# Lunar rover prototype for field driving tests

**Who and why**
- A space robotics team tests driving and navigation software in sand quarries. It needs a four-wheeled, battery-driven rover of realistic size that works under Earth gravity.

**What it must do**
- Carry 30 kg of test equipment on top, bolted down in varying positions.
- Drive forwards and sideways, and turn on the spot.
- Climb a 20° sandy slope with payload.
- Reach at least 0.1 m/s.
- Keep the deck level with any one wheel on a 250 mm block.
- Keep 300 mm clear under the body.
- Run 4 hours at an average of 220 W from 48 V.
- Carry two cameras at least 0.9 m above the ground, and a sunshade over the front of the deck.

**Safety and handling**
- People walk beside it. A stop by hand or by radio must cut the drives and hold the rover on the slope.
- It can be lifted by crane, and pushed when its battery is dead.
- Battery and electronics can be reached in the field with hand tools.

**Limits**
- Mass without payload: 230 kg.
- Ready for the trailer, wheels straight: 2.5 m wide, 2.7 m long, 1.4 m high.
- Outdoors: blown sand, showers, gusts of 15 m/s; IP54.

**Volume, cost and maker**
- Two a year.
- Premium research equipment: function comes before cost.
- The maker is a small prototype machine shop. It can't pay for moulds, press tools or casting patterns; simple aids that it makes itself are fine. Two fitters assemble it.

## Design

## What one wheel has to carry

1. **Mass.** Box and drives suggest 180 kg. Adding up the pieces gives about 207 kg, still to be weighed. The sums take 205 + 30 = 235 kg, or 2,305 N: the 2 kg that thick rims add would move them by under 1%.
2. **Worst stance.** When one wheel lifts, the centre of mass lies close to the diagonal between two others. Those two carry 1,153 N each if the payload stands amidships. Up to 500 mm further back, on the rearmost rail, it adds 294 × 0.5 / 1.86 = 79 N to the rear one. The sums below take 1,153 N; thin margins are also checked at 1,232 N.
3. **Slope.** With a rolling resistance of 0.15, 20° takes 2,305 × (0.342 + 0.141) = 1,113 N. That is 278 N a wheel.

## Keeping the deck level

4. **Four driven legs.** A passive rocker suspension tilts the body when one wheel climbs a 250 mm block. Upright slides would expose 250 mm of sliding surface to sand. So each wheel gets a sideways swinging leg at a corner of the box that lifts, steers and drives: twelve driven axes.
5. **Leg length.** A 240 mm arm swinging ±35° gives 2 × 240 × sin 35° = 275 mm. About 21 kg (203 N) hangs outboard of the knee, so the lift needs (1,153 − 203) × 0.24 = 228 N m. A 300 mm arm would give the steered tyre more room, but takes 285 N m.
6. **Upright steering axis.** On a plain arm the steering axis would tilt by 35°. A tie rod 115 mm below the arm makes a parallelogram. Under the wheel's upward load its pull is greatest with the arm fully down: 1,153 × 0.294 / 0.080 = 4.2 kN. A sideways scrub of 0.6 × 1,153 = 692 N at the ground, 485 mm below the knee, doubles that to 8.4 kN, against 19 kN for the M12 rod ends.
7. **Spring in series.** A strut between arm and box would have to follow the whole lift travel. Instead the lift's gear case rocks inside the box, and its lever rests on a coil spring. The spring sees only bumps: 26 mm at the wheel. It gives 65 N m as fitted and 238 N m at the bump buffer, just above the 228 N m needed. With the payload at the rear the lift needs 247 N m, and the lever rests on its buffer.

## Torque, axis by axis

8. **Lift.** A 100 W gear motor drives a size 32 strain wave set of 160:1. Rated torque is 216 N m and peak is 330, so the 228 N m stance is for short spells. Two 32912 taper rollers take the arm's forces. In the same scrub the arm thrusts with about 8.6 kN, 92 mm outside their middle. Over the 39 mm between the two bearings' middles the outer one sees 8.6 × (92 + 19.5) / 39 = 25 kN, against 75 kN.
9. **Steering.** The wheel stands 145 mm outside its steering axis. Climbing 20° pulls 2,305 × 0.342 / 4 = 197 N there, or 29 N m. Twisting the tyre on sand adds perhaps 26 N m, an estimate still to be tested. The drive gives 40 N m rated and 80 peak, so steering on the slope uses the peak.
10. **Wheel.** 278 N × 0.25 m = 70 N m. The motor gives 1.4 N m × 100 × 0.6 = 84 N m at 6 rpm, which is 0.157 m/s.
11. **Shared pieces.** Steering and wheel drives use the same shaft, 7009 bearing pair, seal cover and motor plate. A matched pair sets its own preload, so the fitter only torques the nut home. Scrubbing sideways at 0.6 of the load puts about 421 N m on the steering pair; over 44 mm between load centres that is 9.6 kN, against 24 kN.

## Wheels for Earth gravity

12. **Tyre.** A bought 120/80-12 knobby tyre, 500 × 120 mm, carries 180 kg; the worst wheel load is 126 kg. Special metal wheels would need development that two rovers a year don't repay.
13. **Split rim.** Two identical spun halves are bolted together round the tyre, so one former serves both sides. They are 4 mm thick. At 3.04 mm a sideways scrub would bring the disc to an estimated 234 MPa, and to about 250 with the payload on the rearmost rail, past its yield of 240. Bending stress falls with the thickness squared, to 250 × (3.04 / 4)² = 144 MPa, for about 2.2 kg more. Fatigue isn't shown: the disc bends to and fro as the wheel turns, and its bolt holes have to be worked out for that.

## The box and what stands on it

14. **Frame.** Sawn 20 mm slot profiles carry aluminium skins of 1.21 and 1.52 mm; 12.7 mm root plates take the legs. Screws and slot nuts need no welding jig.
15. **Hatch and payload.** The hatch slides out rearwards under the standing canopy. Three slotted rails across it hold the payload and lead its load into the inner frame rails.
16. **Canopy.** Tubes of 30 × 2 mm hold a fabric cover and put the cameras above 1 m. A 15 m/s gust puts about 100 N on the cover's slope.

## Power, stopping and cables

17. **Battery.** 48 V × 20 Ah = 960 Wh; 960 / 220 = 4.4 h.
18. **Stopping.** Two buttons and a radio contact act through a safety relay on contactors, drivers and brakes. Each wheel brake holds 2 N m × 100 = 200 N m, more than the 157 N m peak of the strain wave set behind it; 20° asks for 197 × 0.25 = 49 N m. From 57 V a shunt regulator burns the energy that comes back downhill.
19. **Dead rover.** A hand-held 24 V pack in the release socket lifts the wheel brakes only.
20. **Leg cables.** Glands in the root plate and six rubber-lined clips a leg fix the cables on both sides of each joint. The wheel cable has free loops of 275, 260 and 380 mm at lift, knee and steering, so no plug is pulled.

## Making

- Profiles, bars and straight tubes: sawn, then drilled in jigs.
- Skins, trays, gasket, cover: cut by laser; trays and battery fixings also bent.
- Arms, cheeks, housings, knuckles: milled from 6061 plate or block; the knuckle from 7075.
- Shafts: turned from 420 stainless; seal land hardened and ground.
- Seal covers, motor caps, hubs: turned, with holes on the mill. Spacers: turned.
- Rim halves: 6061 spun soft, then solution-treated and aged to T6.
- Canopy poles: bent in T4, then aged to T6.
- Camera bracket and sensor stand: nylon powder, which needs no tool.
- Bought: gear motors, strain wave sets, bearings, seals, tyres, rod ends, battery, drivers, safety parts, cameras.

## Assembly and service

1. Build floor, lower rails and end panels.
2. Fit battery tray, drivers and boards while the top is open; then the upper long rails and webs.
3. Build each lift on its root plate and bolt it to the box.
4. Close the sides, seal the seams, fit the deck.
5. Build the steering and wheel drives, and join them with the knuckle.
6. Fit arms, tie rods, steering units and cables.
7. Add canopy and cameras, then wheels, then the hatch.

For service the hatch comes off with its payload rails as handles. It has 44 screws, the price of an even squeeze on the gasket.

## Check against the brief

- Payload 30 kg: met on four wheels, on slotted rails, with (576 − 203) × 0.24 = 90 N m a lift against 216 rated; for two diagonal wheels see the weak spots.
- Forwards and turning on the spot: met, with ±90° of steering.
- Sideways: met at driving height. The axle stands 272 mm from the box's lower corner, which leaves almost 22 mm beside the tyre, and 15 mm on the bump buffer. On a raised leg, from about 10° above level, the tyre would touch at full inward lock. Only the controller prevents this: there it turns the wheel outward instead, to the other end of its ±90°. The tyre's near side then stands 930 + 145 − 60 = 1,015 mm from the middle of the rover and the box ends at 821, so 194 mm stay clear. This turn is still to be tested with the leg's cables on.
- 20° slope: 70 N m needed, 84 available; grip to be tested.
- Speed 0.1 m/s: met, 0.157.
- Level deck on a 250 mm block: travel met, 275 mm, and still about 253 with the springs at opposite ends of their travel; balance on the diagonal to be tested. With the payload on the rearmost rail the centre of mass lies 30 × 500 / 235 = 64 mm further back, on the middle rail 30 × 300 / 235 = 38 mm, on the front one 30 × 100 / 235 = 13 mm, and the rover tips toward a rear wheel that lifts: **missed on all three with the wheels straight.** The controller has to take such a block sideways, with all four wheels turned rearward of their steering axes. That moves their stance 145 mm back. At each corner about 6.5 kg of wheel swings back by 145 mm and 6 kg of drive by some 50 mm, which takes the centre of mass 4 × (6.5 × 145 + 6 × 50) / 235 = 21 mm back too. So it lies 145 − 64 − 21 = 60 mm, 145 − 38 − 21 = 86 mm or 145 − 13 − 21 = 111 mm ahead of the stance's middle, on the side of the three wheels that stand; to be tested. The controller must refuse any lift that the other three wheels can't balance, judged by the springs' deflection.
- 300 mm under the body: met, 335 mm to the belly buffers, and about 315 with the springs on their bump buffers.
- 4 h at 220 W from 48 V: 4.4 h on the battery's nominal capacity; to be tested. The 880 Wh needed leave only 8% for cold, ageing and cut-off, so the supplier has to confirm the usable capacity, or a larger battery must go in.
- Cameras at 0.9 m: met, the lower at 1.085 m. Sunshade: met, it reaches 704 mm back from the front edge.
- Stop and hold: brake torque met, 200 N m a wheel against 49; stop circuit to be tested.
- Crane and pushing: provided by four 400 kg eyes and the release socket; to be tested. If only two of the 3 m slings pull, an eye sees 235 / 2 / cos 18° = 124 kg. Level sand takes 0.15 × 2,305 = 346 N to push; the gears' back-driving torque and the motors' top speed have to come from the supplier.
- Field access: met with hand tools, once the payload is off the hatch.
- 230 kg: about 207 kg estimated; to be weighed.
- Trailer size: met, 2.19 × 2.36 × 1.21 m against 2.5 × 2.7 × 1.4.
- IP54 and gusts: to be tested.
- Tooling: met, one former for the rim and the drill jigs, made in house.
- Two fitters: met, the heaviest unit they hold up, steering with wheel drive, weighs about 21 − 6.5 = 14.5 kg.
- Cost: not costed.

Weak spots: the lift exceeds its rated torque on two diagonal wheels with payload. A sideways scrub with the arm fully down raises that torque to √(950² + 692²) × 0.24 = 282 N m: within the peak of 330, but beyond the spring's 238, so the lever lies on its buffer. With the payload on the rearmost rail it becomes 304 N m, only 8% under the lift's peak, on an assumed scrub of 0.6. That needs a load test before anyone drives so; if it shows more, the payload must move forward or the lift needs a larger set. How long a lift may hold more than 216 N m has to be worked out too.

Release waits for the controller's rules, the open sums, the suppliers' figures and every test above, among them the stop circuit and these three: a loaded wheel, a rear wheel's lift with the payload at the rear, and the outward turn with the leg's cables on.

design.py (build123d, millimetres) builds the pieces and their assembly, and ends with product, the parts list, where each made piece names the folder of its shop programs. Its other words: bodies: what moves as one, the first standing still; joins: how the copies of a body hold; joints: a tree, each at 0 in the pose drawn; stops: copies that meet at the end of a range; loops: pins that close a linkage; couples: gears, screws, belts and cables; rolls: how it runs on the floor; springs: their two ends; cables: drawn only; order: each copy with the way it comes from, and how far; show: about six seconds of the product at work; along: threaded on before the wire is fixed; carries: the load of its use; yearly: how many are made in a year; spec: the ratings, loads, sizes and flows of such a product; drives: what moves each axis; tools: tool points with their payload. Part 1 of 4:

FILE: design.py
"""Lunar rover breadboard: a flat box on four sideways legs, each of which lifts, steers and drives."""

import math

from build123d import *


# ---------------------------------------------------------------- axes
TYRE_R, TYRE_W = 250, 120
LEG_Y = 930  # middle plane of the legs, half the wheelbase
LIFT_X, LIFT_Z = 500, 510  # lift axis
ARM_L = 240  # lift axis to knee
LEG_DROP, LEG_RISE = 25, 86
LIFT_LIMIT, STEER_LIMIT = 35, 90
KNEE = (-150, 135)  # from the steering axis and the steering housing's lower face
ROD_SHIFT = (25, -115)  # tie rod against the arm, at both ends of the parallelogram
AXLE_DROP, DRIVE_FACE = 100, 105  # wheel axis below the steering housing; drive housing's face from the steering axis
PAYLOAD_KG = 30

# ---------------------------------------------------------------- threads and fits
PITCH = {3: 0.5, 4: 0.7, 5: 0.8, 6: 1.0, 8: 1.25, 10: 1.5, 12: 1.75}
CLEAR = {3: 3.4, 4: 4.5, 5: 5.5, 6: 6.6, 8: 9, 10: 11, 12: 13.5}
SINK = {5: 10, 6: 11, 8: 14}  # counterbores for cap screws
CAP_HEAD = {3: (5.5, 2.5), 4: (7, 3), 5: (8.5, 4), 6: (10, 5), 8: (13, 6), 10: (16, 8), 12: (18, 10)}  # ISO 4762: head, key
BUTTON_HEAD = {4: (7.6, 2.2, 2.5), 5: (9.5, 2.75, 3), 6: (10.5, 3.3, 4), 8: (14, 4.4, 5), 10: (17.5, 5.5, 6)}  # ISO 7380: head, height, key
LEAD = 0.5  # lead-in chamfers
SLIP, EASY, TIGHT, PRESS = 0.04, 0.1, 0.01, 0.02  # off a pilot's diameter; off that of a cover or the barrel; on a k6 bearing seat; off a hole that takes a dowel or a knee bearing
DOWEL_PLAY = 0.03  # on the hole that slides over a dowel
CLAMP_GAP = 0.3  # under a seal cover or a keeper, so that it clamps the bearing's ring
CLINCH = {3: 4.2, 4: 5.4, 5: 6.4}  # holes for self-clinching standoffs and nuts
GLANDS = {12: (14, 19, 6.5), 16: (18, 21, 9)}  # thread (x 1.5): spanner size, height, thickest cable

# ---------------------------------------------------------------- box
RAIL, RAIL_SLOT, RAIL_LIP, RAIL_ROOM, RAIL_DEEP, RAIL_WEB, RAIL_CORE, RAIL_TAP = 20, 6.2, 1.6, 12, 6.2, 1.5, 5, 17  # profile 20, slot 6
OUTER_X, INNER_X = 629, 347  # long rails
LOW_Z, HIGH_Z = 371, 654
FRAME_X, FRAME_Y = OUTER_X + RAIL / 2, 808
CROSS_Y = FRAME_Y - RAIL / 2
FLOOR_Z, DECK_Z, MID_Z = LOW_Z - RAIL / 2, HIGH_Z + RAIL / 2, (LOW_Z + HIGH_Z) / 2
SKIN, PANEL_T, TRAY_T = 1.21, 1.52, 2.28  # sheet gauges
DECK_TOP = DECK_Z + SKIN
ROOT_X, PANEL_GAP = 335, 0.5  # where the root plates begin, and the seam between them and the end panels
both = lambda *values: [s * v for v in values for s in (-1, 1)]
PANEL_SCREWS = [(x, z) for x in both(105, 315) for z in (LOW_Z, HIGH_Z)]
SIDE_SCREWS = [(y, z) for y in both(110, 330, 550, 770) for z in (LOW_Z, HIGH_Z)]  # the skins carry the twist of the box
INNER_SCREWS = [(x, y) for x in both(INNER_X) for y in (0, *both(400))]
FLOOR_SCREWS = [(x, y) for x in both(105, 315, 395, 460, 525, 590) for y in both(CROSS_Y)] + [(x, y) for x in both(OUTER_X) for y in both(100, 300, 500, 700)] + INNER_SCREWS
HEM_SCREWS = [(x, -CROSS_Y) for x in both(120, 360, 600)]
DECK_SCREWS = [(x, CROSS_Y) for x in (-600, *both(400))] + [(x, y) for x in both(OUTER_X) for y in (0, 460, *both(230, 700))]
BAY_W = 2 * INNER_X - RAIL  # between the inner rails
HATCH_FRONT, HATCH_GRIP = -740, 8  # the deck's opening, and how far the hatch stands out behind the box
HATCH_PITCH, HATCH_X = 100, (0, *both(110, 220, 330))  # close enough for the sheet to keep the gasket squeezed
HATCH_SCREWS = [(x, k * HATCH_PITCH) for x in both(INNER_X) for k in range(-7, 8)] + [(x, CROSS_Y) for x in HATCH_X]
HATCH_NUTS = [(x, HATCH_FRONT - RAIL / 2) for x in HATCH_X]  # no rail lies under the front edge: its screws go into clinch nuts in the deck
GASKET_T, GASKET_GRIP, HATCH_SPACER = 3, 0.2, (5.3, 10, 2)  # a spacer round each screw stops the squeeze at a third; the gasket grips it while the hatch is off
SEALANT = 4  # leg of the beads that shut the butt seams of the box
DRAINS, DRAIN_D = [(0, -740), (200, -310), (0, 450), *[(x, 0) for x in both(490)]], 12  # a breather drain in each bay of the floor
PAYLOAD_Y, PAYLOAD_HALF, PAYLOAD_FIX = (100, 300, 500), INNER_X + RAIL / 2, 310  # three rails across the hatch lead the payload into the inner rails
PAYLOAD_SCREWS = [(x, y) for x in both(INNER_X) for y in PAYLOAD_Y]
PAYLOAD_FIXINGS = [(x, y) for x in both(PAYLOAD_FIX) for y in PAYLOAD_Y]  # they keep the rails on the hatch when it is off
RAIL_WASHER = (5.3, 15, 1.2)  # ISO 7093: it spans the rail's slot
HATCH_Z = DECK_TOP + HATCH_SPACER[2]
HATCH_TOP = HATCH_Z + PANEL_T
WEB_L, WEB_WINDOW, WEB_WINDOWS = 990, 220, (0, *both(310))  # a web joins each pair of inner rails into a beam
WEB_SCREWS = [(y, z) for y in both(155, 475) for z in (LOW_Z, HIGH_Z)]
BELLY_X, BELLY_Y, BELLY_D, BELLY_H, BELLY_STUD = 100, (-440, 90), 50, 25, 20
BELLY_BUFFERS = [(x, y) for x in both(BELLY_X) for y in BELLY_Y]
BAR_W, BAR_H, BAR_TAP = 20, 35, 22  # the bars above the belly buffers
KEEL_WASHER = (6.4, 18, 1.6)  # ISO 7093: under the bars' screws it lies on the web, and spans the keel rail's slot
PLACARD, BADGE, BADGE_X, PLACARD_Z, PLACARD_T = (348, 204), (118, 126), 246, 515, SKIN
REAR_STOP, RESET, ISOLATOR, CHARGE, RELEASE = (180, 620), (260, 620), (-180, 570), (0, 570), (90, 570)  # x and z on the rear panel
REAR_SWITCHES = {"Stop button": REAR_STOP, "Reset button": RESET, "Isolator switch": ISOLATOR, "Charge socket": CHARGE, "Release socket": RELEASE}
DECK_STOP = (-598, 580)  # both stop buttons stand close to a rail, where the sheet is stiff
SWITCH_HOLE = 22.3  # IEC 60947-5-1

# ---------------------------------------------------------------- root plate, about the lift axis
ROOT_T, ROOT_OUT, ROOT_BORE, ROOT_FLOOR = 12.7, 640, 110, 4
ROOT_BOLTS = [(x - LIFT_X, z - LIFT_Z) for x in (INNER_X, OUTER_X) for z in (LOW_Z, HIGH_Z)]
ROOT_SCREWS = [(x - LIFT_X, z - LIFT_Z) for x in (420, 485, 570) for z in (LOW_Z, HIGH_Z)]
ROOT_POCKETS = [(-48, 112, 60, 34), (88, 112, 68, 34), (113, 27, 30, 108), (-126, -36, 54, 120)]  # middle, width, height
WHEEL_GLAND, STEER_GLAND, READER_GLAND = (-104, 80), (-144, 80), (-146, 46)
STOP_POST = (19, 116)  # the arm meets the sleeves on the posts at -38 and +41 degrees, beyond its limits and the spring's travel
POSTS = [ROD_SHIFT, STOP_POST]
LIFTING_EYE, EYE_HOLE, EYE_RING, EYE_SHANK = (-120, 116), 10.5, (25, 47), 30  # for towing, and for lifting by four slings of 3 m; the ring swivels into the pull
POCKET_R = 8

# ---------------------------------------------------------------- strain wave sets, cup type
WAVE = {25: dict(od=85, wide=10, pcd=75, screw=4, teeth=63.5, deep=21.8, boss=40, boss_t=5.5, bore=20, boss_pcd=30, hub=25, hub_up=5.2, shaft=11, key=4, key_up=1.8, ring=3),
        32: dict(od=110, wide=14, pcd=100, screw=5, teeth=81.3, deep=23.8, boss=52, boss_t=7, bore=26, boss_pcd=40, hub=31.4, hub_up=6.2, shaft=14, key=5, key_up=2.3, ring=4)}
SMALL, LARGE = WAVE[25], WAVE[32]
SPLINE_SCREWS, CUP_SCREWS, FLANGE_SCREWS, MOTOR_SCREWS = 12, 8, 8, 4
END_WASHER = (5.3, 20, 2)
SHIM_T = 0.2  # friction shim under each flexspline

# ---------------------------------------------------------------- steering and wheel drives: z runs from the housing's output face toward the motor
COVER_T, SPIGOT, SEAL_W = 9, 2, 8
COLLAR_D, COLLAR_H, COLLAR_GAP = 94, 6, 0.5  # each seal cover reaches over its flange: a labyrinth, packed with grease, ahead of the dust lip
DRUM_D, DRUM_BORE, DRIVE_D = 116, 108, 120
BEARING = (45, 75, 16)  # 7009 angular contact, a matched pair back to back: their ground faces set the preload, and the nut is torqued home
RING_W, RING_D, RING_HUB = 8, 63, 55
NUT = (45, 65, 13, 1.5)  # KMK 9, locked on the thread by its set screw: thread, outside, width, pitch
SEAL, LAND_FILLET = (50, 65), 0.8  # DIN 3760 AS, on a land that is hardened and plunge-ground
FLANGE_D, FLANGE_T, FLANGE_PCD, PILOT_D, PILOT_L, SHAFT_BORE = 88, 10, 74, 50, 3, 36
FLANGE_BACK = -COVER_T - 1
FLANGE_FACE = FLANGE_BACK - FLANGE_T
COVER_PCD, COVER_SCREWS = 102, 6
COVER_RING, LIFT_COVER_RING, CAN_RING, READER_RING = (82, 2.5), (88, 2.5), (108, 1.5), (6.5, 1)  # O-rings: bore and cord
RING_GLAND, RING_ROOM = 0.8, 1.32  # an O-ring's room, high and wide, in cords: it is squeezed by a fifth and fills three quarters
BONDED_SEAL = (5.7, 9, 1)  # under the screws of caps and cans
SEAT_END = SPIGOT + 2 * BEARING[2]
SHAFT_END = SEAT_END + RING_W + NUT[2] + 1
SPLINE_SEAT = SHAFT_END + SMALL["deep"]
HOUSING_L, HOUSING_BORE = 83.5, 67
RELIEF_D, RELIEF_Z = 94, (44, 63)  # both housings are hollowed out between bearing seat and spline screws
PLATE_Z, PLATE_T, PLATE_FLOOR = 84, 16, 6  # motor plate
MOTOR_Z = PLATE_Z + PLATE_T
MOTOR_PILOT, MOTOR_PCD = 28, 40
STEER_MOTOR = [(52, 26), (46, 24), (42, 14), (36, 6)]  # gearhead, motor, brake, encoder: diameter and length
WHEEL_MOTOR = [(52, 24), (62, 24), (46, 15), (36, 7)]
CAN_END, CAN_WALL, CAN_PCD, CAP_SHOULDER, CAP_TURRET = 177, 5, 96, 144, 66
SOCKET_R, SOCKET_LOW, SOCKET_TOP, SOCKET_W = 45, 12, 26, 11  # the socket on the side of each motor; the one in the cap or can lies opposite
DRIVE_SOCKET, DRIVE_PLUG, PLUG_ELBOW = (17, 16, 8), 45, 34  # M17 hybrid connector: the socket's thread, height and depth; the angled plug's height, and its legs
BLOCK_X, FORK_GAP = -75, 84  # steering housing's inboard face, and its width between the cheeks
READER_Z, READER_D, READER_SCREWS, READER_T, READER_GAP, READER_GROOVE = 39, 8, 20, 4, 0.3, 3
SADDLE_UP, SADDLE_X, SADDLE_Y, SADDLE_W = 64, (66, 86), 26, 72
KNUCKLE_T, KNUCKLE_R, KNUCKLE_END, KNUCKLE_W = 16, 60, 102, 80
TAIL_X, TAIL_R = -86, 12  # the knuckle's tail carries the last clamp of the wheel's cable
STOP_R, STOP_ANGLE, STOP_D = 68, 33, 12  # the pins meet the cheeks at 92 degrees

# ---------------------------------------------------------------- lift drive: z runs from the barrel's outer face into the box
ARM_W, ARM_ROOT_R, ARM_NOSE_R, ARM_WALL, ARM_BOSS, ARM_COVER_T = 80, 58, 42, 8, 44, 1.9
ARM_POCKET_END, ARM_POCKET_R = 218, 11
ARM_RELIEF_X, ARM_RELIEF, NOSE_HOLE, NOSE_PCD, NOSE_DEEP = 62, 3, 14, 62, 66  # the back wall is thinner beyond the flange, and the nose is drilled for lightness
ARM_TAPER = math.asin((ARM_ROOT_R - ARM_NOSE_R) / ARM_L)
ARM_SCREWS = [(x, s * (ARM_ROOT_R - ARM_WALL / 2 - x * math.sin(ARM_TAPER)) / math.cos(ARM_TAPER)) for x in (20, 95, 170) for s in (-1, 1)]
ARM_SCREWS += [(-(ARM_ROOT_R - ARM_WALL / 2) * math.cos(math.pi / 6), s * (ARM_ROOT_R - ARM_WALL / 2) / 2) for s in (-1, 1)]
LIFT_FLANGE_D, LIFT_FLANGE_T, LIFT_FLANGE_PCD, LIFT_PILOT, LIFT_BORE = 90, 12, 76, 55, 50
LIFT_FACE = FLANGE_BACK - LIFT_FLANGE_T
CASE_Y = LEG_Y - ARM_W / 2 + LIFT_FACE
ROLLER, CUP_W, LIFT_SPACER_W, LIFT_SPACER_BORE, CONE_SPACER_D = (60, 85, 17), 14, 22, 78, 66  # two 32912 taper rollers, back to back, carry the leg in the barrel
LIFT_SEAL, LIFT_NUT = (65, 80), (60, 80, 14, 2)  # DIN 3760 AS; KMK 12
LIFT_RING_W, LIFT_RING_D, LIFT_RING_HUB = 12, 78, 68
LIFT_RING_Z = SPIGOT + 2 * ROLLER[2] + LIFT_SPACER_W
CUP_ENDS = (SPIGOT + ROLLER[2] - CUP_W, LIFT_RING_Z - ROLLER[2] + CUP_W)
LIFT_SHAFT_END = LIFT_RING_Z + LIFT_RING_W + LIFT_NUT[2] + 1
LIFT_SPLINE_SEAT = LIFT_SHAFT_END + LARGE["deep"]
BARREL_D, BARREL_BORE, BARREL_FLANGE, BARREL_FLANGE_T, BARREL_PCD = 112, 82, 150, 8, 134
BARREL_SEAT = CASE_Y - FRAME_Y - ROOT_T
LIFT_READER_Z, READER_FLAT, FLAT_START = 66.5, 52.5, 60
ROCKER, ROCKER_Z = (100, 116, 8), 79  # the gear case rocks on a slim crossed roller bearing, which takes only the spring's force
INNER_KEEPER, INNER_KEEPER_PCD, OUTER_KEEPER, OUTER_KEEPER_PCD = (84, 104, 3), 92, (111, 140, 6), 130  # bore, outside, thickness
CASE_FLANGE, CASE_ROOM, CASE_L, CASE_HEAD, CASE_BORE = 89, 95, 117.5, 120, 84
LEVER_Z, LEVER_T, LEVER_FLOOR, LEVER_R, LEVER_TIP, LEVER_H = 118, 20, 7.5, 130, 146, 20
LIFT_MOTOR_PILOT, LIFT_MOTOR_PCD = 40, 52
LIFT_MOTOR = [(62, 58), (60, 40), (46, 25), (40, 14)]
SPRING_OD, SPRING_WIRE, SPRING_COILS, SPRING_FITTED, SPRING_FREE = 50, 8, 4.5, 90, 94  # 125 N/mm: 65 N m a leg as fitted, standing; 238 N m at the bump buffer, above the load on two diagonal wheels
SEAT_T, SEAT_H, SEAT_D = 4, 28, 33
BUFFER_D, BUFFER_H, BUFFER_TAP, BUFFER_R, REBOUND_GAP = 30, 30, 8, 100, 1.5  # the rebound buffer is hard polyurethane: it carries a raised leg while the spring still presses
SHELF_W, SHELF_T, SHELF_PITCH, SHELF_R, SHELF_EDGE, SHELF_FLOOR = 48, 20, 28, 20, 8, 9.5  # spring blocks; their screws lie near the loaded face
SHELF_REACH = LEVER_Z + LEVER_T / 2 - (CASE_Y - FRAME_Y)
LOW_SHELF = (-LEVER_R, -LEVER_H / 2 - 2 * SEAT_T - SPRING_FITTED)
HIGH_SHELF = (-BUFFER_R, LEVER_H / 2 + REBOUND_GAP + BUFFER_H)
SHELF_SCREWS = [(x + dx, y + math.copysign(SHELF_EDGE, y)) for x, y in (LOW_SHELF, HIGH_SHELF) for dx in both(SHELF_PITCH / 2)]
SPRING_TRAVEL = (-1.5, 4.7)  # degrees of the lever: with a raised leg's weight on the rebound buffer, and at the bump buffer

# ---------------------------------------------------------------- knee and tie rod
CHEEK_T, CHEEK_LIP, CHEEK_BORE, CHEEK_RELIEF, CHEEK_EAR, CHEEK_EDGE, CHEEK_FOOT = 20, 4, 45, 12, 45, -45, 2
CHEEK_X, CHEEK_SCREWS, CHEEK_DOWELS = -60, (14, 43, 72), (28.5, 57.5)
CHEEK_POCKETS = [[(-84, 50), (-84, 92), (-164, 88), (-142, 50)], [(-64, 116), (-64, 132), (-102, 150), (-102, 116)]]
CHEEK_CREST = 24  # the flat on top, from the knee outward
KNEE_BEARING = (25, 52, 15)  # 6205
KNEE_FLOAT = 0.2  # each lip stands clear of its bearing, so that the end screws clamp only the inner rings
KNEE_SPAN = FORK_GAP + 2 * (CHEEK_LIP + KNEE_FLOAT + KNEE_BEARING[2])
KNEE_SPACER_D, KNEE_CAP_D, KNEE_CAP_T = 32, 36, 4
ROD_EYE = (KNEE[0] + ROD_SHIFT[0], KNEE[1] + ROD_SHIFT[1])
ROD_D, ROD_END_H, ROD_ENGAGED, ROD_THREAD, BALL_W, BALL_D, BALL_SEAT = 12, 50, 18, 30, 16, 22.23, 16  # M12 rod ends, ISO 12240-4
ROD_SPACER_D, ROD_SPACER_HEAD = 20, (26, 3)
ROD_SPAN = FORK_GAP + 2 * (CHEEK_T + KNEE_FLOAT + ROD_SPACER_HEAD[1])
POST_D, POST_BASE, POST_PILOT, POST_ROOT = 56, 12, 20, 36
SLEEVE, SLEEVE_Z, SLEEVE_LAND = (25, 45, 20), 70, 25.5  # buffer sleeve: bore, outside, length; it is stretched onto its post
POST_JOURNAL, POST_STUD, KEEP_WASHER = 15, 17, (10.5, 30, 2.5)  # the ball sits on the post's own journal, behind an ISO 7093 washer and an M10 nut
POST_WASHER = (13, 24, 2.5)  # ISO 7089
POST_L = LEG_Y - BALL_W / 2 - FRAME_Y - ROOT_T

# ---------------------------------------------------------------- leg cables: rubber-lined P-clips on arm, cheeks and knuckle, with a set loop across each joint
CLIPS, CLIP_LINERS = {9: 13, 13: 14}, {9: (5.03, 283), 13: (6.21, 290)}  # for each bundle: from its axis to the screw; the rubber's straight run and its arc
CLIP_W, CLIP_T, CLIP_RUBBER, CLIP_RIM, CLIP_BEND, CLIP_WASHER = 12, 0.8, 1.5, 1.2, 1.5, (5.3, 10, 1)  # ISO 7089
CLIP_WALL, CLIP_FOOT = CLIP_T + CLIP_RUBBER, 2 * CLIP_T + 0.2
ARM_CLIP_X, ARM_CLIP_Z = 45, {9: 19, 13: 68}  # the screws, from the lift axis and from the arm's back
CREST_CLIP, CREST_TAP, CHEEK_CLIP, CLIP_SLANT = (KNEE[0] + 14, KNEE[1] + CHEEK_EAR), 10, (-122, 52), 45
ROOT_LOOP, KNEE_LOOP, STEER_LOOP = 275, 260, 380  # the wheel cable's free lengths: from stop to stop it neither goes taut nor bends under 4 diameters

# ---------------------------------------------------------------- wheel
HUB_T, HUB_D, WHEEL_PCD, WHEEL_BOLTS, WHEEL_PILOT = 16, 124, 100, 4, 60
RIM_T, BEAD_R, RIM_R, RIM_HALF, RIM_LIP = 4, 152, 166.5, 38, 50  # 12 x 3.00 motorcycle rim; the discs' thickness carries a sideways scrub
RIM_SPACER, RIM_WASHER = (6.4, 12, 10), (6.4, 12, 1.6)  # between the halves; ISO 7089
RIM_DISC, RIM_STEP_R, RIM_STEP, RIM_BEND = 116, 123, RIM_T + RIM_SPACER[2] / 2, 6
RIM_PCD, RIM_BOLTS = 270, 12  # close under the bead seat: the tyre runs at 2 bar at most, and is seated at 3
VALVE_R, VALVE_D, VALVE_HOLE, VALVE_STEM = 134, 8, 10, 9.5
FLAP_W, FLAP_T = 52, 4  # the flap lies between the beads and beds the tube over the joint of the rim
KNOBS, KNOB_H, KNOB_SHARE = 40, 10, 0.72
BEAD_GRIP = 1  # the beads are stretched onto their seats, and pressed against the flanges
WHEEL_X = DRIVE_FACE - FLANGE_FACE + HUB_T + RIM_T

# ---------------------------------------------------------------- canopy
TUBE_D, TUBE_WALL, TUBE_BEND = 30, 2, 90
TOP_X, TOP_Z, TOP_FRONT, TOP_REAR = 475, 1190, -665, 360
BOW_Y = (-640, -120)  # cross tubes
POLE_X, POLE_Y, POLE_KNEE, POLE_SLANT = 603, -450, 850, 35
FOOT_T, FOOT_H, FOOT_D, FOOT_BOSS, FOOT_PITCH, FOOT_GRUBS = 6.5, 50, 48, 46, 70, (20, 40)  # a second foot holds each pole at the floor
FOOT_SCREWS = [(x, POLE_Y + dy) for x in both(OUTER_X) for dy in both(FOOT_PITCH / 2)]
PLUG_REACH, PLUG_L, PLUG_D, PLUG_COLLAR, SADDLE_T = 19, 26, 25.6, 10, 4
CORE_D, CORE_WALL, CORE_FRONT, CORE_REAR = 25.4, 4.76, TOP_FRONT + 12, BOW_Y[1] + 20  # the thick-walled core of each top rail
CLOTH_T, CLOTH_BEND, CLOTH_LOW, CLOTH_TOP, CLOTH_HOLLOW, CLOTH_FLAP = 1, 10, 636, 452, 22, 20
HEM_W, HEM_T = 20, 2.28
ROOF_SCREWS, ROOF_PILOT = (0, *both(210, 420)), 3.3
CAMERAS = [(-105, -105), (50, -72)]  # from the right top rail's axis
CAMERA_D, CAMERA_L, CAMERA_FLAT, BRACKET_W, BRACKET_T = 68, 56, 31, 24, 8
STAND_AT, STAND_H, STAND_HEAD, STAND_FOOT = (565, 775), 260, 60, 55  # left leg; height of the head's axis; spread of the right leg
STAND_BASE_T, STAND_WAY = 10, 22
STAND_SCREWS = [(STAND_AT[0] - 44, CROSS_Y), (OUTER_X, STAND_AT[1] - 33), (OUTER_X, CROSS_Y)]
ANTENNA_AT, DECK_GLAND = (518, 708), (585, -380)
PAIR_PITCH, PAIR_HOLE = 5.2, 4.4  # the cameras' two cables run side by side, and each has a hole of its own in the deck gland's insert
POLE_TIES, RAIL_TIES, TIE_REACH = (805, 1110), (-60, 160), 17.3  # the cameras' cables are tied behind the right pole and under its rail

# ---------------------------------------------------------------- electrics
TRAY_W, TRAY_LIP, TRAY_BEND = 2 * INNER_X + RAIL, 22, 3
TRAY_Z = LOW_Z + RAIL / 2
TRAY_TOP = TRAY_Z + TRAY_T
TRAY_SPACER = (5.5, 16, 22.5)  # the battery tray stands clear of the rear belly bar
MAIN_TRAY_TOP = TRAY_TOP + TRAY_SPACER[2]
MAIN_TRAY_Y, MAIN_TRAY_L, DRIVER_TRAY_Y, DRIVER_TRAY_L = 110, 560, 600, 190
MAIN_TRAY_SCREWS = [(x, y) for x in both(INNER_X) for y in (0, *both(230))]
DRIVER_TRAY_SCREWS = [(x, y) for x in both(INNER_X) for y in both(60)]
BATTERY, BATTERY_AT, BATTERY_POLES = (360, 200, 130), (-125, 120), (-60, 0, 60)  # places are on the main tray
STRAP_W, STRAP_T, STRAP_BEND, STRAP_FOOT, STRAP_X, STRAP_PLAY, PAD_T, PAD_SQUEEZE = 25, 1.52, 2, 24, 100, 1, 6, 1.8
STRAP_HOLE = BATTERY[1] / 2 + STRAP_PLAY + STRAP_T + STRAP_FOOT - 8
CHOCK_L, CHOCK_H, CHOCK_FOOT, CHOCK_HOLES = 120, 40, 26, [(16, y) for y in both(40)]  # an angle stops each end of the battery
CHOCK_X = BATTERY[0] / 2 + STRAP_PLAY / 2
EAR, EAR_T = 12, 3  # mounting ears of the bought units
UNITS = {"Computer": ((180, 130, 55), (-40, -170)), "Converter 24 V": ((110, 70, 35), (-255, -90)), "Converter 12 V": ((110, 70, 35), (-255, -200)),
         "Contactor": ((60, 56, 66), (130, 215), (130, 35)), "Main fuse": ((70, 32, 34), (265, 215)), "Distribution block": ((162, 50, 36), (210, 110)),
         "Inertial unit": ((44, 40, 22), (120, -205)), "Radio": ((90, 66, 28), (260, -195)), "Safety relay": ((114, 99, 23), (245, -65)), "Release diodes": ((70, 36, 24), (255, 35))}  # size and places
SHUNT, SHUNT_AT = (200, 100, 50), (0, -310)  # on the floor, which takes its heat outside, away from the battery
DRIVER, DRIVER_X, DRIVER_PORTS = (84, 56, 26), (290, 220, 150), ("bus", "encoder", "supply", "motor", "safety")  # lift, wheel, steering
PLUG_H = 9
BOARD_T, STANDOFF_L, BOARD_EDGE, BOARD_CORNER = 1.6, 12, 5, 3
BOARD_UP = STANDOFF_L - TRAY_T
CORNER_BOARD, CORNER_BOARD_X = (110, 64), 58
CORNER_PORTS = {"in": (-46, -11), "lift": (-26, 23), "wheel": (0, 23), "steer": (26, 23)}

UP, DOWN = (Align.CENTER, Align.CENTER, Align.MIN), (Align.CENTER, Align.CENTER, Align.MAX)


# ================================================================ features
def frame(origin=(0, 0, 0), z=(0, 0, 1), x=None):
    """A place with its z axis, and its x axis if that matters."""
    return Location(Plane(origin, x_dir=x or ((0, 1, 0) if abs(z[0]) > 0.9 else (1, 0, 0)), z_dir=z))


def circle_of(pcd, count, z, way=1, start=None):
    """Places on a bolt circle, looking along +z or -z."""
    turns = [math.radians((180 / count if start is None else start) + k * 360 / count) for k in range(count)]
    return [frame((pcd / 2 * math.cos(t), pcd / 2 * math.sin(t), z), (0, 0, way)) for t in turns]


def on_face(points, z, way=1):
    return [frame((x, y, z), (0, 0, way)) for x, y in points]


def drill(places, d, depth):
    with Locations(*places):
        Cylinder(d / 2, depth, align=DOWN, mode=Mode.SUBTRACT)


def tap(places, m, depth):
    """Blind tapped holes; the core hole runs three pitches deeper."""
    drill(places, round(m - PITCH[m] + 0.01, 1), depth + 3 * PITCH[m])
    drill(places, m, depth)


def counterbore(places, m, sunk, depth):
    drill(places, CLEAR[m], depth)
    drill(places, SINK[m], sunk)


def seat(places, d, depth):
    """Bored or reamed seats with a lead-in."""
    drill(places, d, depth)
    with Locations(*places):
        Cone(d / 2, d / 2 + LEAD, LEAD, align=DOWN, mode=Mode.SUBTRACT)


def profile(*points):
    """Half a section in the XZ plane through (radius, z); a third number chamfers that corner."""
    corners = []
    for before, (r, z, *cut), after in zip((points[-1], *points), points, (*points[1:], points[0])):
        here = Vector(r, z)
        corners += [here + (Vector(*other[:2]) - here).normalized() * cut[0] for other in (before, after)] if cut else [here]
    return Plane.XZ * Face(Wire.make_polygon(corners))


def hull(*circles):
    """The outline round circles (x, y, radius), given anticlockwise."""
    def normal(a, b):
        return math.atan2(b[1] - a[1], b[0] - a[0]) - math.acos((a[2] - b[2]) / math.dist(a[:2], b[:2]))

    rim = lambda c, t: (c[0] + c[2] * math.cos(t), c[1] + c[2] * math.sin(t))
    edges = []
    for before, here, after in zip((circles[-1], *circles), circles, (*circles[1:], circles[0])):
        start, end = normal(before, here), normal(here, after)
        edges.append(Edge.make_three_point_arc(rim(here, start), rim(here, start + (end - start) % math.tau / 2), rim(here, end)))
        edges.append(Edge.make_line(rim(here, end), rim(after, end)))
    return Face(Wire(edges))


def strip(points, radius, thickness):
    """The section of a bent sheet along a middle line in the XY plane; radius is the inner one."""
    with BuildSketch() as section:
        with BuildLine():
            FilletPolyline(*points, radius=radius + thickness / 2)
        trace(line_width=thickness)
    return section.sketch


def hexagon(flats, z, height, mode=Mode.ADD):
    extrude(Plane.XY.offset(z) * Face(Wire.make_polygon([Vector(flats / math.sqrt(3), 0).rotate(Axis.Z, 60 * k) for k in range(6)])), amount=height, dir=(0, 0, 1), mode=mode)


def board_holes(size):
    return [(x, y) for x in both(size[0] / 2 - BOARD_EDGE) for y in both(size[1] / 2 - BOARD_EDGE)]


def ears(size):
    return both(size[0] / 2 + EAR / 2)


# ================================================================ box
def rail_outline():
    """The slot profile's outer corners, anticlockwise."""
    face, lip, floor, web = RAIL / 2, RAIL / 2 - RAIL_LIP, RAIL / 2 - RAIL_DEEP, RAIL_WEB / math.sqrt(2)
    half = [(floor, floor - web), (RAIL_ROOM / 2 + web, RAIL_ROOM / 2), (lip, RAIL_ROOM / 2), (lip, RAIL_SLOT / 2), (face, RAIL_SLOT / 2), (face, face - 1)]
    side = [(x, -y) for x, y in reversed(half)] + half
    return [tuple(Vector(x, y).rotate(Axis.Z, turn))[:2] for turn in (0, 90, 180, 270) for x, y in side]


def make_long_rail():
    length = 2 * (FRAME_Y - RAIL)
    with BuildPart() as rail:
        with BuildSketch():
            Polygon(*rail_outline(), align=None)
            Circle(RAIL_CORE / 2, mode=Mode.SUBTRACT)
        extrude(amount=length / 2, both=True)
        drill([frame((0, 0, s * length / 2), (0, 0, s)) for s in (-1, 1)], 6, RAIL_TAP)  # tapped M6
    return rail.part


def make_keel_rail():  # a lower inner rail, drilled for the belly bars
    with BuildPart() as rail:
        add(make_long_rail())
        drill([frame((RAIL / 2, 0, y), (1, 0, 0)) for y in BELLY_Y], CLEAR[6], RAIL)
    return rail.part


def make_belly_bar():
    with BuildPart() as bar:
        Box(BAR_W, BAR_H, BAY_W)
        tap([frame((0, (RAIL - BAR_H) / 2, s * BAY_W / 2), (0, 0, s)) for s in (-1, 1)], 6, BAR_TAP)
        tap([frame((0, -BAR_H / 2, z), (0, -1, 0)) for z in both(BELLY_X)], 8, BAR_TAP)
    return bar.part


def make_cross_rail():
    with BuildPart() as rail:
        with BuildSketch():
            Polygon(*rail_outline(), align=None)
            Circle(RAIL_CORE / 2, mode=Mode.SUBTRACT)
        extrude(amount=FRAME_X, both=True)
        drill([frame((RAIL / 2, 0, z), (1, 0, 0)) for z in both(INNER_X, OUTER_X)], CLEAR[6], RAIL)
    return rail.part


def make_payload_rail():  # its upper slot takes the payload's own screws
    with BuildPart() as rail:
        with BuildSketch():
            Polygon(*rail_outline(), align=None)
            Circle(RAIL_CORE / 2, mode=Mode.SUBTRACT)
        extrude(amount=PAYLOAD_HALF, both=True)
        drill([frame((0, RAIL / 2, z), (0, 1, 0)) for z in both(INNER_X)], CLEAR[5], RAIL)
    return rail.part


def sheet(size, thickness, holes=(), corner=2):
    """A flat panel with round holes, given as (diameter, places)."""
    with BuildPart() as panel:
        with BuildSketch():
            RectangleRounded(*size, corner)
            for d, places in holes:
                with Locations(*places):
                    Circle(d / 2, mode=Mode.SUBTRACT)
        extrude(amount=thickness)
    return panel.part


SHUNT_SCREWS = [(SHUNT_AT[0] + x, SHUNT_AT[1]) for x in ears(SHUNT)]


def make_floor():
    return sheet((2 * (FRAME_X + SKIN), 2 * FRAME_Y), SKIN, [(CLEAR[5], FLOOR_SCREWS), (CLEAR[8], BELLY_BUFFERS), (CLINCH[4], SHUNT_SCREWS), (DRAIN_D + 0.2, DRAINS)])


def hatch_opening():
    with BuildSketch() as opening:
        with Locations((0, HATCH_FRONT)):
            RectangleRounded(BAY_W, FRAME_Y - RAIL - HATCH_FRONT, RAIL, align=(Align.CENTER, Align.MIN))
    return opening.sketch


def make_deck():
    holes = [(CLEAR[5], DECK_SCREWS + HATCH_SCREWS + HEM_SCREWS + FOOT_SCREWS + STAND_SCREWS), (SWITCH_HOLE, [DECK_STOP]), (16.2, [DECK_GLAND, ANTENNA_AT, STAND_AT]),
             (TUBE_D + 1, [(x, POLE_Y) for x in both(POLE_X)]), (CLINCH[5], HATCH_NUTS)]
    with BuildPart() as deck:
        add(sheet((2 * (FRAME_X + SKIN), 2 * FRAME_Y), SKIN, holes))
        extrude(hatch_opening(), amount=SKIN, mode=Mode.SUBTRACT)
    return deck.part


HATCH_L = FRAME_Y + HATCH_GRIP - HATCH_FRONT + RAIL
HATCH_Y = FRAME_Y + HATCH_GRIP - HATCH_L / 2


def make_hatch():  # opens on battery, fuses, boards and drivers while the canopy stands
    return sheet((BAY_W + 2 * RAIL, HATCH_L), PANEL_T, [(CLEAR[5], [(x, y - HATCH_Y) for x, y in HATCH_SCREWS + HATCH_NUTS + PAYLOAD_FIXINGS])], 8)


def make_hatch_gasket():  # closed-cell EPDM sponge, stuck to the deck
    with BuildPart() as gasket:
        with BuildSketch():
            with Locations((0, HATCH_Y - HATCH_GRIP / 2)):
                RectangleRounded(BAY_W + 2 * RAIL, HATCH_L - HATCH_GRIP, 8)
            add(hatch_opening(), mode=Mode.SUBTRACT)
            with Locations(*HATCH_SCREWS, *HATCH_NUTS):
                Circle(HATCH_SPACER[1] / 2 - GASKET_GRIP, mode=Mode.SUBTRACT)
        extrude(amount=GASKET_T)
    return gasket.part


def make_web():
    return sheet((WEB_L, DECK_Z - FLOOR_Z - 1), SKIN, [(CLEAR[5], [(y, z - MID_Z) for y, z in WEB_SCREWS]), (WEB_WINDOW, [(y, 0) for y in WEB_WINDOWS]), (CLEAR[6], [(y, LOW_Z - MID_Z) for y in BELLY_Y])])


def make_side_panel():
    return sheet((2 * FRAME_Y, DECK_Z - FLOOR_Z), SKIN, [(CLEAR[5], [(y, z - MID_Z) for y, z in SIDE_SCREWS])])


def make_front_panel():
    return sheet((2 * (ROOT_X - PANEL_GAP), DECK_Z - FLOOR_Z), PANEL_T, [(CLEAR[5], [(x, z - MID_Z) for x, z in PANEL_SCREWS])])


def make_rear_panel():
    return sheet((2 * (ROOT_X - PANEL_GAP), DECK_Z - FLOOR_Z), PANEL_T, [(CLEAR[5], [(x, z - MID_Z) for x, z in PANEL_SCREWS]), (SWITCH_HOLE, [(-x, z - MID_Z) for x, z in REAR_SWITCHES.values()])])


def make_placard():
    return sheet(PLACARD, PLACARD_T)


def make_small_placard():
    return sheet(BADGE, PLACARD_T)


def root_plate_outline():
    with BuildSketch() as outline:
        with Locations(((ROOT_X + ROOT_OUT) / 2 - LIFT_X, MID_Z - LIFT_Z)):
            RectangleRounded(ROOT_OUT - ROOT_X, DECK_Z - FLOOR_Z + 2, 4)
    return outline.sketch


def make_root_plate_right():
    with BuildPart() as plate:
        extrude(root_plate_outline(), amount=ROOT_T)
        with BuildSketch(Plane.XY.offset(ROOT_T)):
            for x, y, wide, high in ROOT_POCKETS:
                with Locations((x, y)):
                    RectangleRounded(wide, high, POCKET_R)
        extrude(amount=ROOT_FLOOR - ROOT_T, mode=Mode.SUBTRACT)
        seat(on_face([(0, 0)], ROOT_T), ROOT_BORE, ROOT_T)
        drill(circle_of(BARREL_PCD, FLANGE_SCREWS, ROOT_T), 6, ROOT_T)  # tapped M6
        counterbore(on_face(ROOT_BOLTS, ROOT_T), 6, 6.5, ROOT_T)
        counterbore(on_face(ROOT_SCREWS, ROOT_T), 5, 5.5, ROOT_T)
        drill(on_face(SHELF_SCREWS, ROOT_T), CLEAR[8], ROOT_T)
        drill(on_face([LIFTING_EYE], ROOT_T), EYE_HOLE, ROOT_T)
        seat(on_face(POSTS, ROOT_T), POST_PILOT, 6)
        drill(on_face(POSTS, ROOT_T), CLEAR[12], ROOT_T)
        drill(on_face([STEER_GLAND, WHEEL_GLAND], ROOT_T), 16, ROOT_T)  # tapped M16 x 1.5, EN 60423
        drill(on_face([READER_GLAND], ROOT_T), 12, ROOT_T)  # tapped M12 x 1.5
    return plate.part


def make_root_plate_left():
    return mirror(make_root_plate_right(), Plane.XZ)


def tray(length, screws, threads):
    """A channel across the inner rails, with holes for self-clinching parts given as (thread, places)."""
    y = length / 2 - TRAY_T / 2
    with BuildPart() as channel:
        extrude(Plane.YZ * strip([(-y, TRAY_LIP), (-y, TRAY_T / 2), (y, TRAY_T / 2), (y, TRAY_LIP)], TRAY_BEND, TRAY_T), amount=TRAY_W / 2, both=True)
        drill(on_face(screws, TRAY_T), CLEAR[5], TRAY_T)
        for m, places in threads:
            drill(on_face(places, TRAY_T), CLINCH[m], TRAY_T)
    return channel.part


STRAP_SCREWS = [(BATTERY_AT[0] + x, BATTERY_AT[1] + y) for x in both(STRAP_X) for y in both(STRAP_HOLE)]
CHOCK_SCREWS = [(BATTERY_AT[0] + s * (CHOCK_X + x), BATTERY_AT[1] + y) for s in (-1, 1) for x, y in CHOCK_HOLES]
UNIT_SCREWS = [(x + dx, y) for size, *spots in UNITS.values() for x, y in spots for dx in ears(size)]
MAIN_TRAY_THREADS = [(4, STRAP_SCREWS + CHOCK_SCREWS + UNIT_SCREWS)]
DRIVER_TRAY_THREADS = [(4, [(x, y) for x in both(*DRIVER_X) for y in ears(DRIVER)]),
                       (3, [(x + dx, y) for x in both(CORNER_BOARD_X) for y, dx in board_holes(CORNER_BOARD)])]


def make_battery_tray():
    return tray(MAIN_TRAY_L, MAIN_TRAY_SCREWS, MAIN_TRAY_THREADS)


def make_driver_tray():
    return tray(DRIVER_TRAY_L, DRIVER_TRAY_SCREWS, DRIVER_TRAY_THREADS)


def make_tray_spacer():
    return ring(*TRAY_SPACER)


def make_battery_chock():
    with BuildPart() as angle:
        extrude(Plane.XZ * strip([(TRAY_T / 2, CHOCK_H), (TRAY_T / 2, TRAY_T / 2), (CHOCK_FOOT, TRAY_T / 2)], TRAY_BEND, TRAY_T), amount=CHOCK_L / 2, both=True)
        drill(on_face(CHOCK_HOLES, TRAY_T), CLEAR[4], TRAY_T)
    return angle.part


def strap_line():
    side, low, top = BATTERY[1] / 2 + STRAP_PLAY + STRAP_T / 2, STRAP_T / 2, BATTERY[2] + PAD_T - PAD_SQUEEZE + STRAP_T / 2
    end = side + STRAP_T / 2 + STRAP_FOOT
    return [(-end, low), (-side, low), (-side, top), (side, top), (side, low), (end, low)]


def make_battery_strap():
    with BuildPart() as strap:
        extrude(Plane.YZ * strip(strap_line(), STRAP_BEND, STRAP_T), amount=STRAP_W / 2, both=True)
        drill(on_face([(0, y) for y in both(STRAP_HOLE)], STRAP_T), CLEAR[4], STRAP_T)
    return strap.part


def make_strap_pad():  # squeezed by 30 per cent
    return sheet((STRAP_W, BATTERY[1] - 20), PAD_T)


def make_corner_board():
    return sheet(CORNER_BOARD, BOARD_T, [(3.2, board_holes(CORNER_BOARD))], BOARD_CORNER)


# ================================================================ pieces of the drives
def cover_groove(o_ring):
    """Inner and outer radius and floor of the O-ring's groove in a seal cover."""
    bore, cord = o_ring
    return (bore + cord - RING_ROOM * cord) / 2, (bore + cord + RING_ROOM * cord) / 2, -RING_GLAND * cord


def seal_cover(outside, bearing_d, seal_d, reach, o_ring, flange_d):
    """The spigot reaches to the outer ring; a long one is bored out to pass the rollers."""
    spigot, lip, (near, far, floor) = (bearing_d - EASY) / 2, seal_d / 2 - 1.5, cover_groove(o_ring)
    mouth = [(lip, reach)] if reach == SPIGOT else [(spigot - 2, reach), (spigot - 2, 1), (lip, 1)]
    inside, rim = flange_d / 2 + COLLAR_GAP, -COVER_T - COLLAR_H
    collar = [(inside, -COVER_T), (inside, rim, 0.3), (COLLAR_D / 2, rim, 0.3), (COLLAR_D / 2, -COVER_T)]
    with BuildPart() as cover:
        revolve(profile((seal_d / 2, -COVER_T, LEAD), *collar, (outside / 2, -COVER_T, 1), (outside / 2, -CLAMP_GAP, LEAD), (spigot, -CLAMP_GAP), (spigot, reach, LEAD),
                        *mouth, (lip, SEAL_W - COVER_T), (seal_d / 2, SEAL_W - COVER_T)), Axis.Z)
        revolve(profile((near, floor), (far, floor), (far, 0), (near, 0)), Axis.Z, mode=Mode.SUBTRACT)
        drill(circle_of(COVER_PCD, COVER_SCREWS, 0), CLEAR[4], COVER_T)
    return cover.part


def make_seal_cover():
    return seal_cover(DRUM_D, BEARING[1], SEAL[1], SPIGOT, COVER_RING, FLANGE_D)


def make_lift_seal_cover():
    return seal_cover(BARREL_D, ROLLER[1], LIFT_SEAL[1], CUP_ENDS[0], LIFT_COVER_RING, LIFT_FLANGE_D)


def output_shaft(flange, pilot_d, face, land, journal, seat_end, end, bore, pcd, m, wave):
    """Flange with its pilot, seal land, bearing seat, the lock nut's thread and the flexspline's pilot."""
    pilot, nose, floor = (pilot_d - SLIP) / 2, (wave["bore"] - SLIP) / 2, end - 19
    with BuildPart() as shaft:
        revolve(profile((0, floor), (bore / 2, floor), (bore / 2, face - PILOT_L, LEAD), (pilot, face - PILOT_L, LEAD), (pilot, face), (flange / 2, face, LEAD), (flange / 2, FLANGE_BACK, LEAD),
                        (land / 2, FLANGE_BACK), (land / 2, SPIGOT, LEAD), ((journal + TIGHT) / 2, SPIGOT), ((journal + TIGHT) / 2, seat_end), (journal / 2, seat_end + 1), (journal / 2, end, 1),
                        (nose, end), (nose, end + PILOT_L, LEAD), (0, end + PILOT_L)), Axis.Z)
        fillet(shaft.edges().filter_by(GeomType.CIRCLE).filter_by_position(Axis.Z, FLANGE_BACK - 0.1, FLANGE_BACK + 0.1).sort_by(SortBy.RADIUS)[0], LAND_FILLET)
        drill(circle_of(pcd, FLANGE_SCREWS, face, -1), m, FLANGE_BACK - face)  # tapped through
        tap(circle_of(wave["boss_pcd"], CUP_SCREWS, end), wave["screw"], 2 * wave["screw"] + 1.5)
    return shaft.part


def make_output_shaft():  # M45 x 1.5 for the KMK 9 nut
    return output_shaft(FLANGE_D, PILOT_D, FLANGE_FACE, SEAL[0], BEARING[0], SEAT_END, SHAFT_END - SHIM_T, SHAFT_BORE, FLANGE_PCD, 6, SMALL)


def make_lift_shaft():  # M60 x 2 for the KMK 12 nut; a dowel clocks the arm
    with BuildPart() as shaft:
        add(output_shaft(LIFT_FLANGE_D, LIFT_PILOT, LIFT_FACE, LIFT_SEAL[0], ROLLER[0], LIFT_RING_Z, LIFT_SHAFT_END - SHIM_T, LIFT_BORE, LIFT_FLANGE_PCD, 8, LARGE))
        drill(on_face([(LIFT_FLANGE_PCD / 2, 0)], LIFT_FACE, -1), 6 - PRESS, LIFT_FLANGE_T)  # reamed
    return shaft.part


def ring(bore, outside, length, holes=None):
    with BuildPart() as part:
        revolve(profile((bore / 2, 0, 0.3), (outside / 2, 0, 0.3), (outside / 2, length, 0.3), (bore / 2, length, 0.3)), Axis.Z)
        if holes:
            drill(circle_of(holes[0], holes[1], length), holes[2], length)
    return part.part


def make_cone_spacer():  # faced to suit its pair of taper rollers: it sets their preload, so that the nut is torqued home
    return ring(ROLLER[0] + 0.2, CONE_SPACER_D, LIFT_SPACER_W)


def make_lift_bearing_spacer():
    return ring(LIFT_SPACER_BORE, ROLLER[1] - 0.2, LIFT_SPACER_W)


def make_inner_keeper():
    return ring(*INNER_KEEPER, (INNER_KEEPER_PCD, COVER_SCREWS, CLEAR[4]))


def make_outer_keeper():  # tapped M4
    return ring(*OUTER_KEEPER, (OUTER_KEEPER_PCD, FLANGE_SCREWS, 4))


def make_nut_spacer():  # stands in the wheel drive where the steering has its encoder ring
    return ring(BEARING[0] + 0.2, RING_HUB, RING_W)


def make_clamp_ring():
    return ring(SMALL["bore"], SMALL["boss"], SMALL["ring"], (SMALL["boss_pcd"], CUP_SCREWS, CLEAR[4]))


def make_lift_clamp_ring():
    return ring(LARGE["bore"], LARGE["boss"], LARGE["ring"], (LARGE["boss_pcd"], CUP_SCREWS, CLEAR[5]))

def gear_room():
    """What steering and drive housing share: bearing seat, the circular spline's seat and both bolt circles."""
    drill([frame((0, 0, HOUSING_L))], HOUSING_BORE, HOUSING_L)
    drill([frame((0, 0, RELIEF_Z[1]))], RELIEF_D, RELIEF_Z[1] - RELIEF_Z[0])
    seat([frame(z=(0, 0, -1))], BEARING[1], SEAT_END)
    seat([frame((0, 0, HOUSING_L))], SMALL["od"], HOUSING_L - SPLINE_SEAT)
    tap(circle_of(COVER_PCD, COVER_SCREWS, 0, -1), 4, 9)
    tap(circle_of(SMALL["pcd"], SPLINE_SCREWS, SPLINE_SEAT), 4, 9.5)


def reader_seat(face, z, bore):
    """The hole for an encoder's read head, and the two threads that clock it."""
    drill([frame((-face, 0, z), (-1, 0, 0))], READER_D + 0.2, face - bore / 2 + 2)
    tap([frame((-face, y, z), (-1, 0, 0)) for y in both(READER_SCREWS / 2)], 3, 7.5)


def make_steering_housing():
    with BuildPart() as housing:
        with BuildSketch() as plan:
            Circle(DRUM_D / 2)
            Rectangle(-BLOCK_X, FORK_GAP, align=(Align.MAX, Align.CENTER))
            fillet([v for v in plan.vertices() if BLOCK_X + 1 < v.X < -1 and abs(v.Y) > 1], 10)
        extrude(amount=HOUSING_L)
        gear_room()
        for s in (-1, 1):
            tap([frame((CHEEK_X, s * FORK_GAP / 2, z), (0, s, 0)) for z in CHEEK_SCREWS], 8, 16)
            drill([frame((CHEEK_X, s * FORK_GAP / 2, z), (0, s, 0)) for z in CHEEK_DOWELS], 6 - PRESS, 14)  # reamed
        reader_seat(-BLOCK_X, READER_Z, HOUSING_BORE)
    return housing.part


def make_drive_housing():
    with BuildPart() as housing:
        extrude(hull((0, 0, DRIVE_D / 2), (SADDLE_UP - 4, 4 - SADDLE_W / 2, 4), (SADDLE_UP - 4, SADDLE_W / 2 - 4, 4)), amount=HOUSING_L, dir=(0, 0, 1))
        gear_room()
        tap([frame((SADDLE_UP, y, DRIVE_FACE - x), (1, 0, 0)) for x in SADDLE_X for y in both(SADDLE_Y)], 8, 16)
        drill([frame((SADDLE_UP, 0, DRIVE_FACE - x), (1, 0, 0)) for x in SADDLE_X], 8 - PRESS, 13)  # reamed
    return housing.part


def make_motor_plate():
    spline_top = SPLINE_SEAT + SMALL["wide"]
    outside, recess = (DRUM_BORE - 0.2) / 2, (SMALL["od"] + SLIP) / 2
    with BuildPart() as plate:
        revolve(profile((recess, PLATE_Z, LEAD), (outside, PLATE_Z, LEAD), (outside, MOTOR_Z, 1), (MOTOR_PILOT / 2, MOTOR_Z, LEAD), (MOTOR_PILOT / 2, MOTOR_Z - PLATE_FLOOR),
                        (HOUSING_BORE / 2, MOTOR_Z - PLATE_FLOOR), (HOUSING_BORE / 2, spline_top), (recess, spline_top)), Axis.Z)
        drill(circle_of(SMALL["pcd"], SPLINE_SCREWS, MOTOR_Z) + circle_of(MOTOR_PCD, MOTOR_SCREWS, MOTOR_Z), CLEAR[4], PLATE_T)
        drill(circle_of(CAN_PCD, 4, MOTOR_Z), 5, PLATE_T)  # tapped M5
    return plate.part


def can_mouth():
    """The rim of cap and can, with the recess that presses an O-ring on the housing."""
    recess, floor = DRUM_BORE / 2 + round(RING_ROOM * CAN_RING[1], 1), HOUSING_L + RING_GLAND * CAN_RING[1]
    return (DRUM_BORE / 2, floor, 0.2), (recess, floor), (recess, HOUSING_L), (DRUM_D / 2, HOUSING_L, LEAD)


def make_steering_cap():
    outside, inside, turret = DRUM_D / 2, DRUM_BORE / 2, CAP_TURRET / 2
    with BuildPart() as cap:
        revolve(profile(*can_mouth(), (outside, CAP_SHOULDER, 2), (turret, CAP_SHOULDER), (turret, CAN_END, 8), (0, CAN_END), (0, CAN_END - CAN_WALL),
                        (turret - 4, CAN_END - CAN_WALL, 5), (turret - 4, CAP_SHOULDER - CAN_WALL), (inside, CAP_SHOULDER - CAN_WALL)), Axis.Z)
        drill(circle_of(CAN_PCD, 4, CAP_SHOULDER), CLEAR[5], CAN_WALL)
        drill([frame((-SOCKET_R, 0, CAP_SHOULDER))], 16, CAN_WALL)  # tapped M16 x 1.5
    return cap.part


def make_motor_can():
    outside, inside = DRUM_D / 2, DRUM_BORE / 2
    with BuildPart() as can:
        revolve(profile(*can_mouth(), (outside, CAN_END, 3), (0, CAN_END), (0, CAN_END - CAN_WALL), (inside, CAN_END - CAN_WALL)), Axis.Z)
        drill(circle_of(CAN_PCD, 4, CAN_END), CLEAR[5], CAN_WALL)
        drill([frame((-SOCKET_R, 0, CAN_END))], 16, CAN_WALL)  # tapped M16 x 1.5
    return can.part


SADDLE_SCREWS = [(x, y) for x in SADDLE_X for y in both(SADDLE_Y)]
STOP_PINS = [(STOP_R * math.cos(math.radians(a)), STOP_R * math.sin(math.radians(a))) for a in both(STOP_ANGLE)]


def make_knuckle():
    middle = (0, 0, KNUCKLE_R)
    with BuildPart() as plate:
        extrude(hull((TAIL_X, 0, TAIL_R), middle, (KNUCKLE_END - 10, 10 - KNUCKLE_W / 2, 10), (KNUCKLE_END - 10, KNUCKLE_W / 2 - 10, 10), middle), amount=KNUCKLE_T, dir=(0, 0, 1))
        seat(on_face([(0, 0)], KNUCKLE_T), PILOT_D, KNUCKLE_T)
        drill(on_face([(TAIL_X, 0)], KNUCKLE_T), 5, KNUCKLE_T)  # tapped M5
        counterbore(circle_of(FLANGE_PCD, FLANGE_SCREWS, 0, -1), 6, 6, KNUCKLE_T)
        drill(on_face(SADDLE_SCREWS, KNUCKLE_T), CLEAR[8], KNUCKLE_T)
        drill(on_face([(x, 0) for x in SADDLE_X], KNUCKLE_T), 8 + DOWEL_PLAY, KNUCKLE_T)  # reamed
        drill(on_face(STOP_PINS, KNUCKLE_T), STOP_D - PRESS, KNUCKLE_T)  # reamed
    return plate.part


def make_wheel_hub():
    pilot = (WHEEL_PILOT - 0.2) / 2
    with BuildPart() as hub:
        revolve(profile((PILOT_D / 2, 0, LEAD), (HUB_D / 2, 0, 2), (HUB_D / 2, HUB_T, LEAD), (pilot, HUB_T), (pilot, HUB_T + 12, 3), (0, HUB_T + 12), (0, HUB_T + 6), (PILOT_D / 2, HUB_T + 6)), Axis.Z)
        counterbore(circle_of(FLANGE_PCD, FLANGE_SCREWS, HUB_T), 6, 6.2, HUB_T)
        drill(circle_of(WHEEL_PCD, WHEEL_BOLTS, HUB_T, start=0), 10, HUB_T)  # tapped M10
    return hub.part


def rim_line():
    """The rim half's hollow side, from the centre hole to the flange's lip."""
    well, lip = BEAD_R - RIM_T, RIM_R - RIM_T
    return FilletPolyline((WHEEL_PILOT / 2, RIM_T), (RIM_DISC, RIM_T), (RIM_STEP_R, RIM_STEP), (well, RIM_STEP), (well, RIM_HALF + RIM_T), (lip, RIM_HALF + RIM_T), (lip, RIM_LIP), radius=RIM_BEND)


def make_rim_half():
    with BuildPart() as rim:
        with BuildSketch(Plane.XZ):
            with BuildLine():
                rim_line()
                offset(amount=RIM_T, side=Side.RIGHT, kind=Kind.INTERSECTION)
            make_face()
        revolve(axis=Axis.Z)
        drill(circle_of(WHEEL_PCD, WHEEL_BOLTS, RIM_T, start=0), CLEAR[10], RIM_T)
        drill(circle_of(RIM_PCD, RIM_BOLTS, RIM_STEP), CLEAR[6], RIM_T)
        drill([frame((VALVE_R, 0, RIM_STEP))], VALVE_HOLE, RIM_T)
    return rim.part


def make_barrel():
    pilot, shoulder, spigot, end = (ROOT_BORE - EASY) / 2, INNER_KEEPER[1] / 2, (ROCKER[0] - TIGHT) / 2, ROCKER_Z + ROCKER[2] - CLAMP_GAP
    with BuildPart() as barrel:
        revolve(profile((ROLLER[1] / 2, 0, LEAD), (BARREL_D / 2, 0, LEAD), (BARREL_D / 2, BARREL_SEAT - BARREL_FLANGE_T), (BARREL_FLANGE / 2, BARREL_SEAT - BARREL_FLANGE_T, 1),
                        (BARREL_FLANGE / 2, BARREL_SEAT, LEAD), (pilot, BARREL_SEAT), (pilot, ROCKER_Z - 2, LEAD), (shoulder, ROCKER_Z - 2), (shoulder, ROCKER_Z), (spigot, ROCKER_Z), (spigot, end, LEAD),
                        (CASE_BORE / 2, end, LEAD), (CASE_BORE / 2, ROCKER_Z), (BARREL_BORE / 2, ROCKER_Z), (BARREL_BORE / 2, CUP_ENDS[1]), (ROLLER[1] / 2, CUP_ENDS[1])), Axis.Z)
        drill(circle_of(BARREL_PCD, FLANGE_SCREWS, BARREL_SEAT), CLEAR[6], BARREL_FLANGE_T)
        tap(circle_of(COVER_PCD, COVER_SCREWS, 0, -1) + circle_of(INNER_KEEPER_PCD, COVER_SCREWS, end), 4, 9)
        with Locations((-READER_FLAT, 0, FLAT_START)):
            Box(BARREL_D, BARREL_D, end, align=(Align.MAX, Align.CENTER, Align.MIN), mode=Mode.SUBTRACT)
        reader_seat(READER_FLAT, LIFT_READER_Z, BARREL_BORE)
    return barrel.part
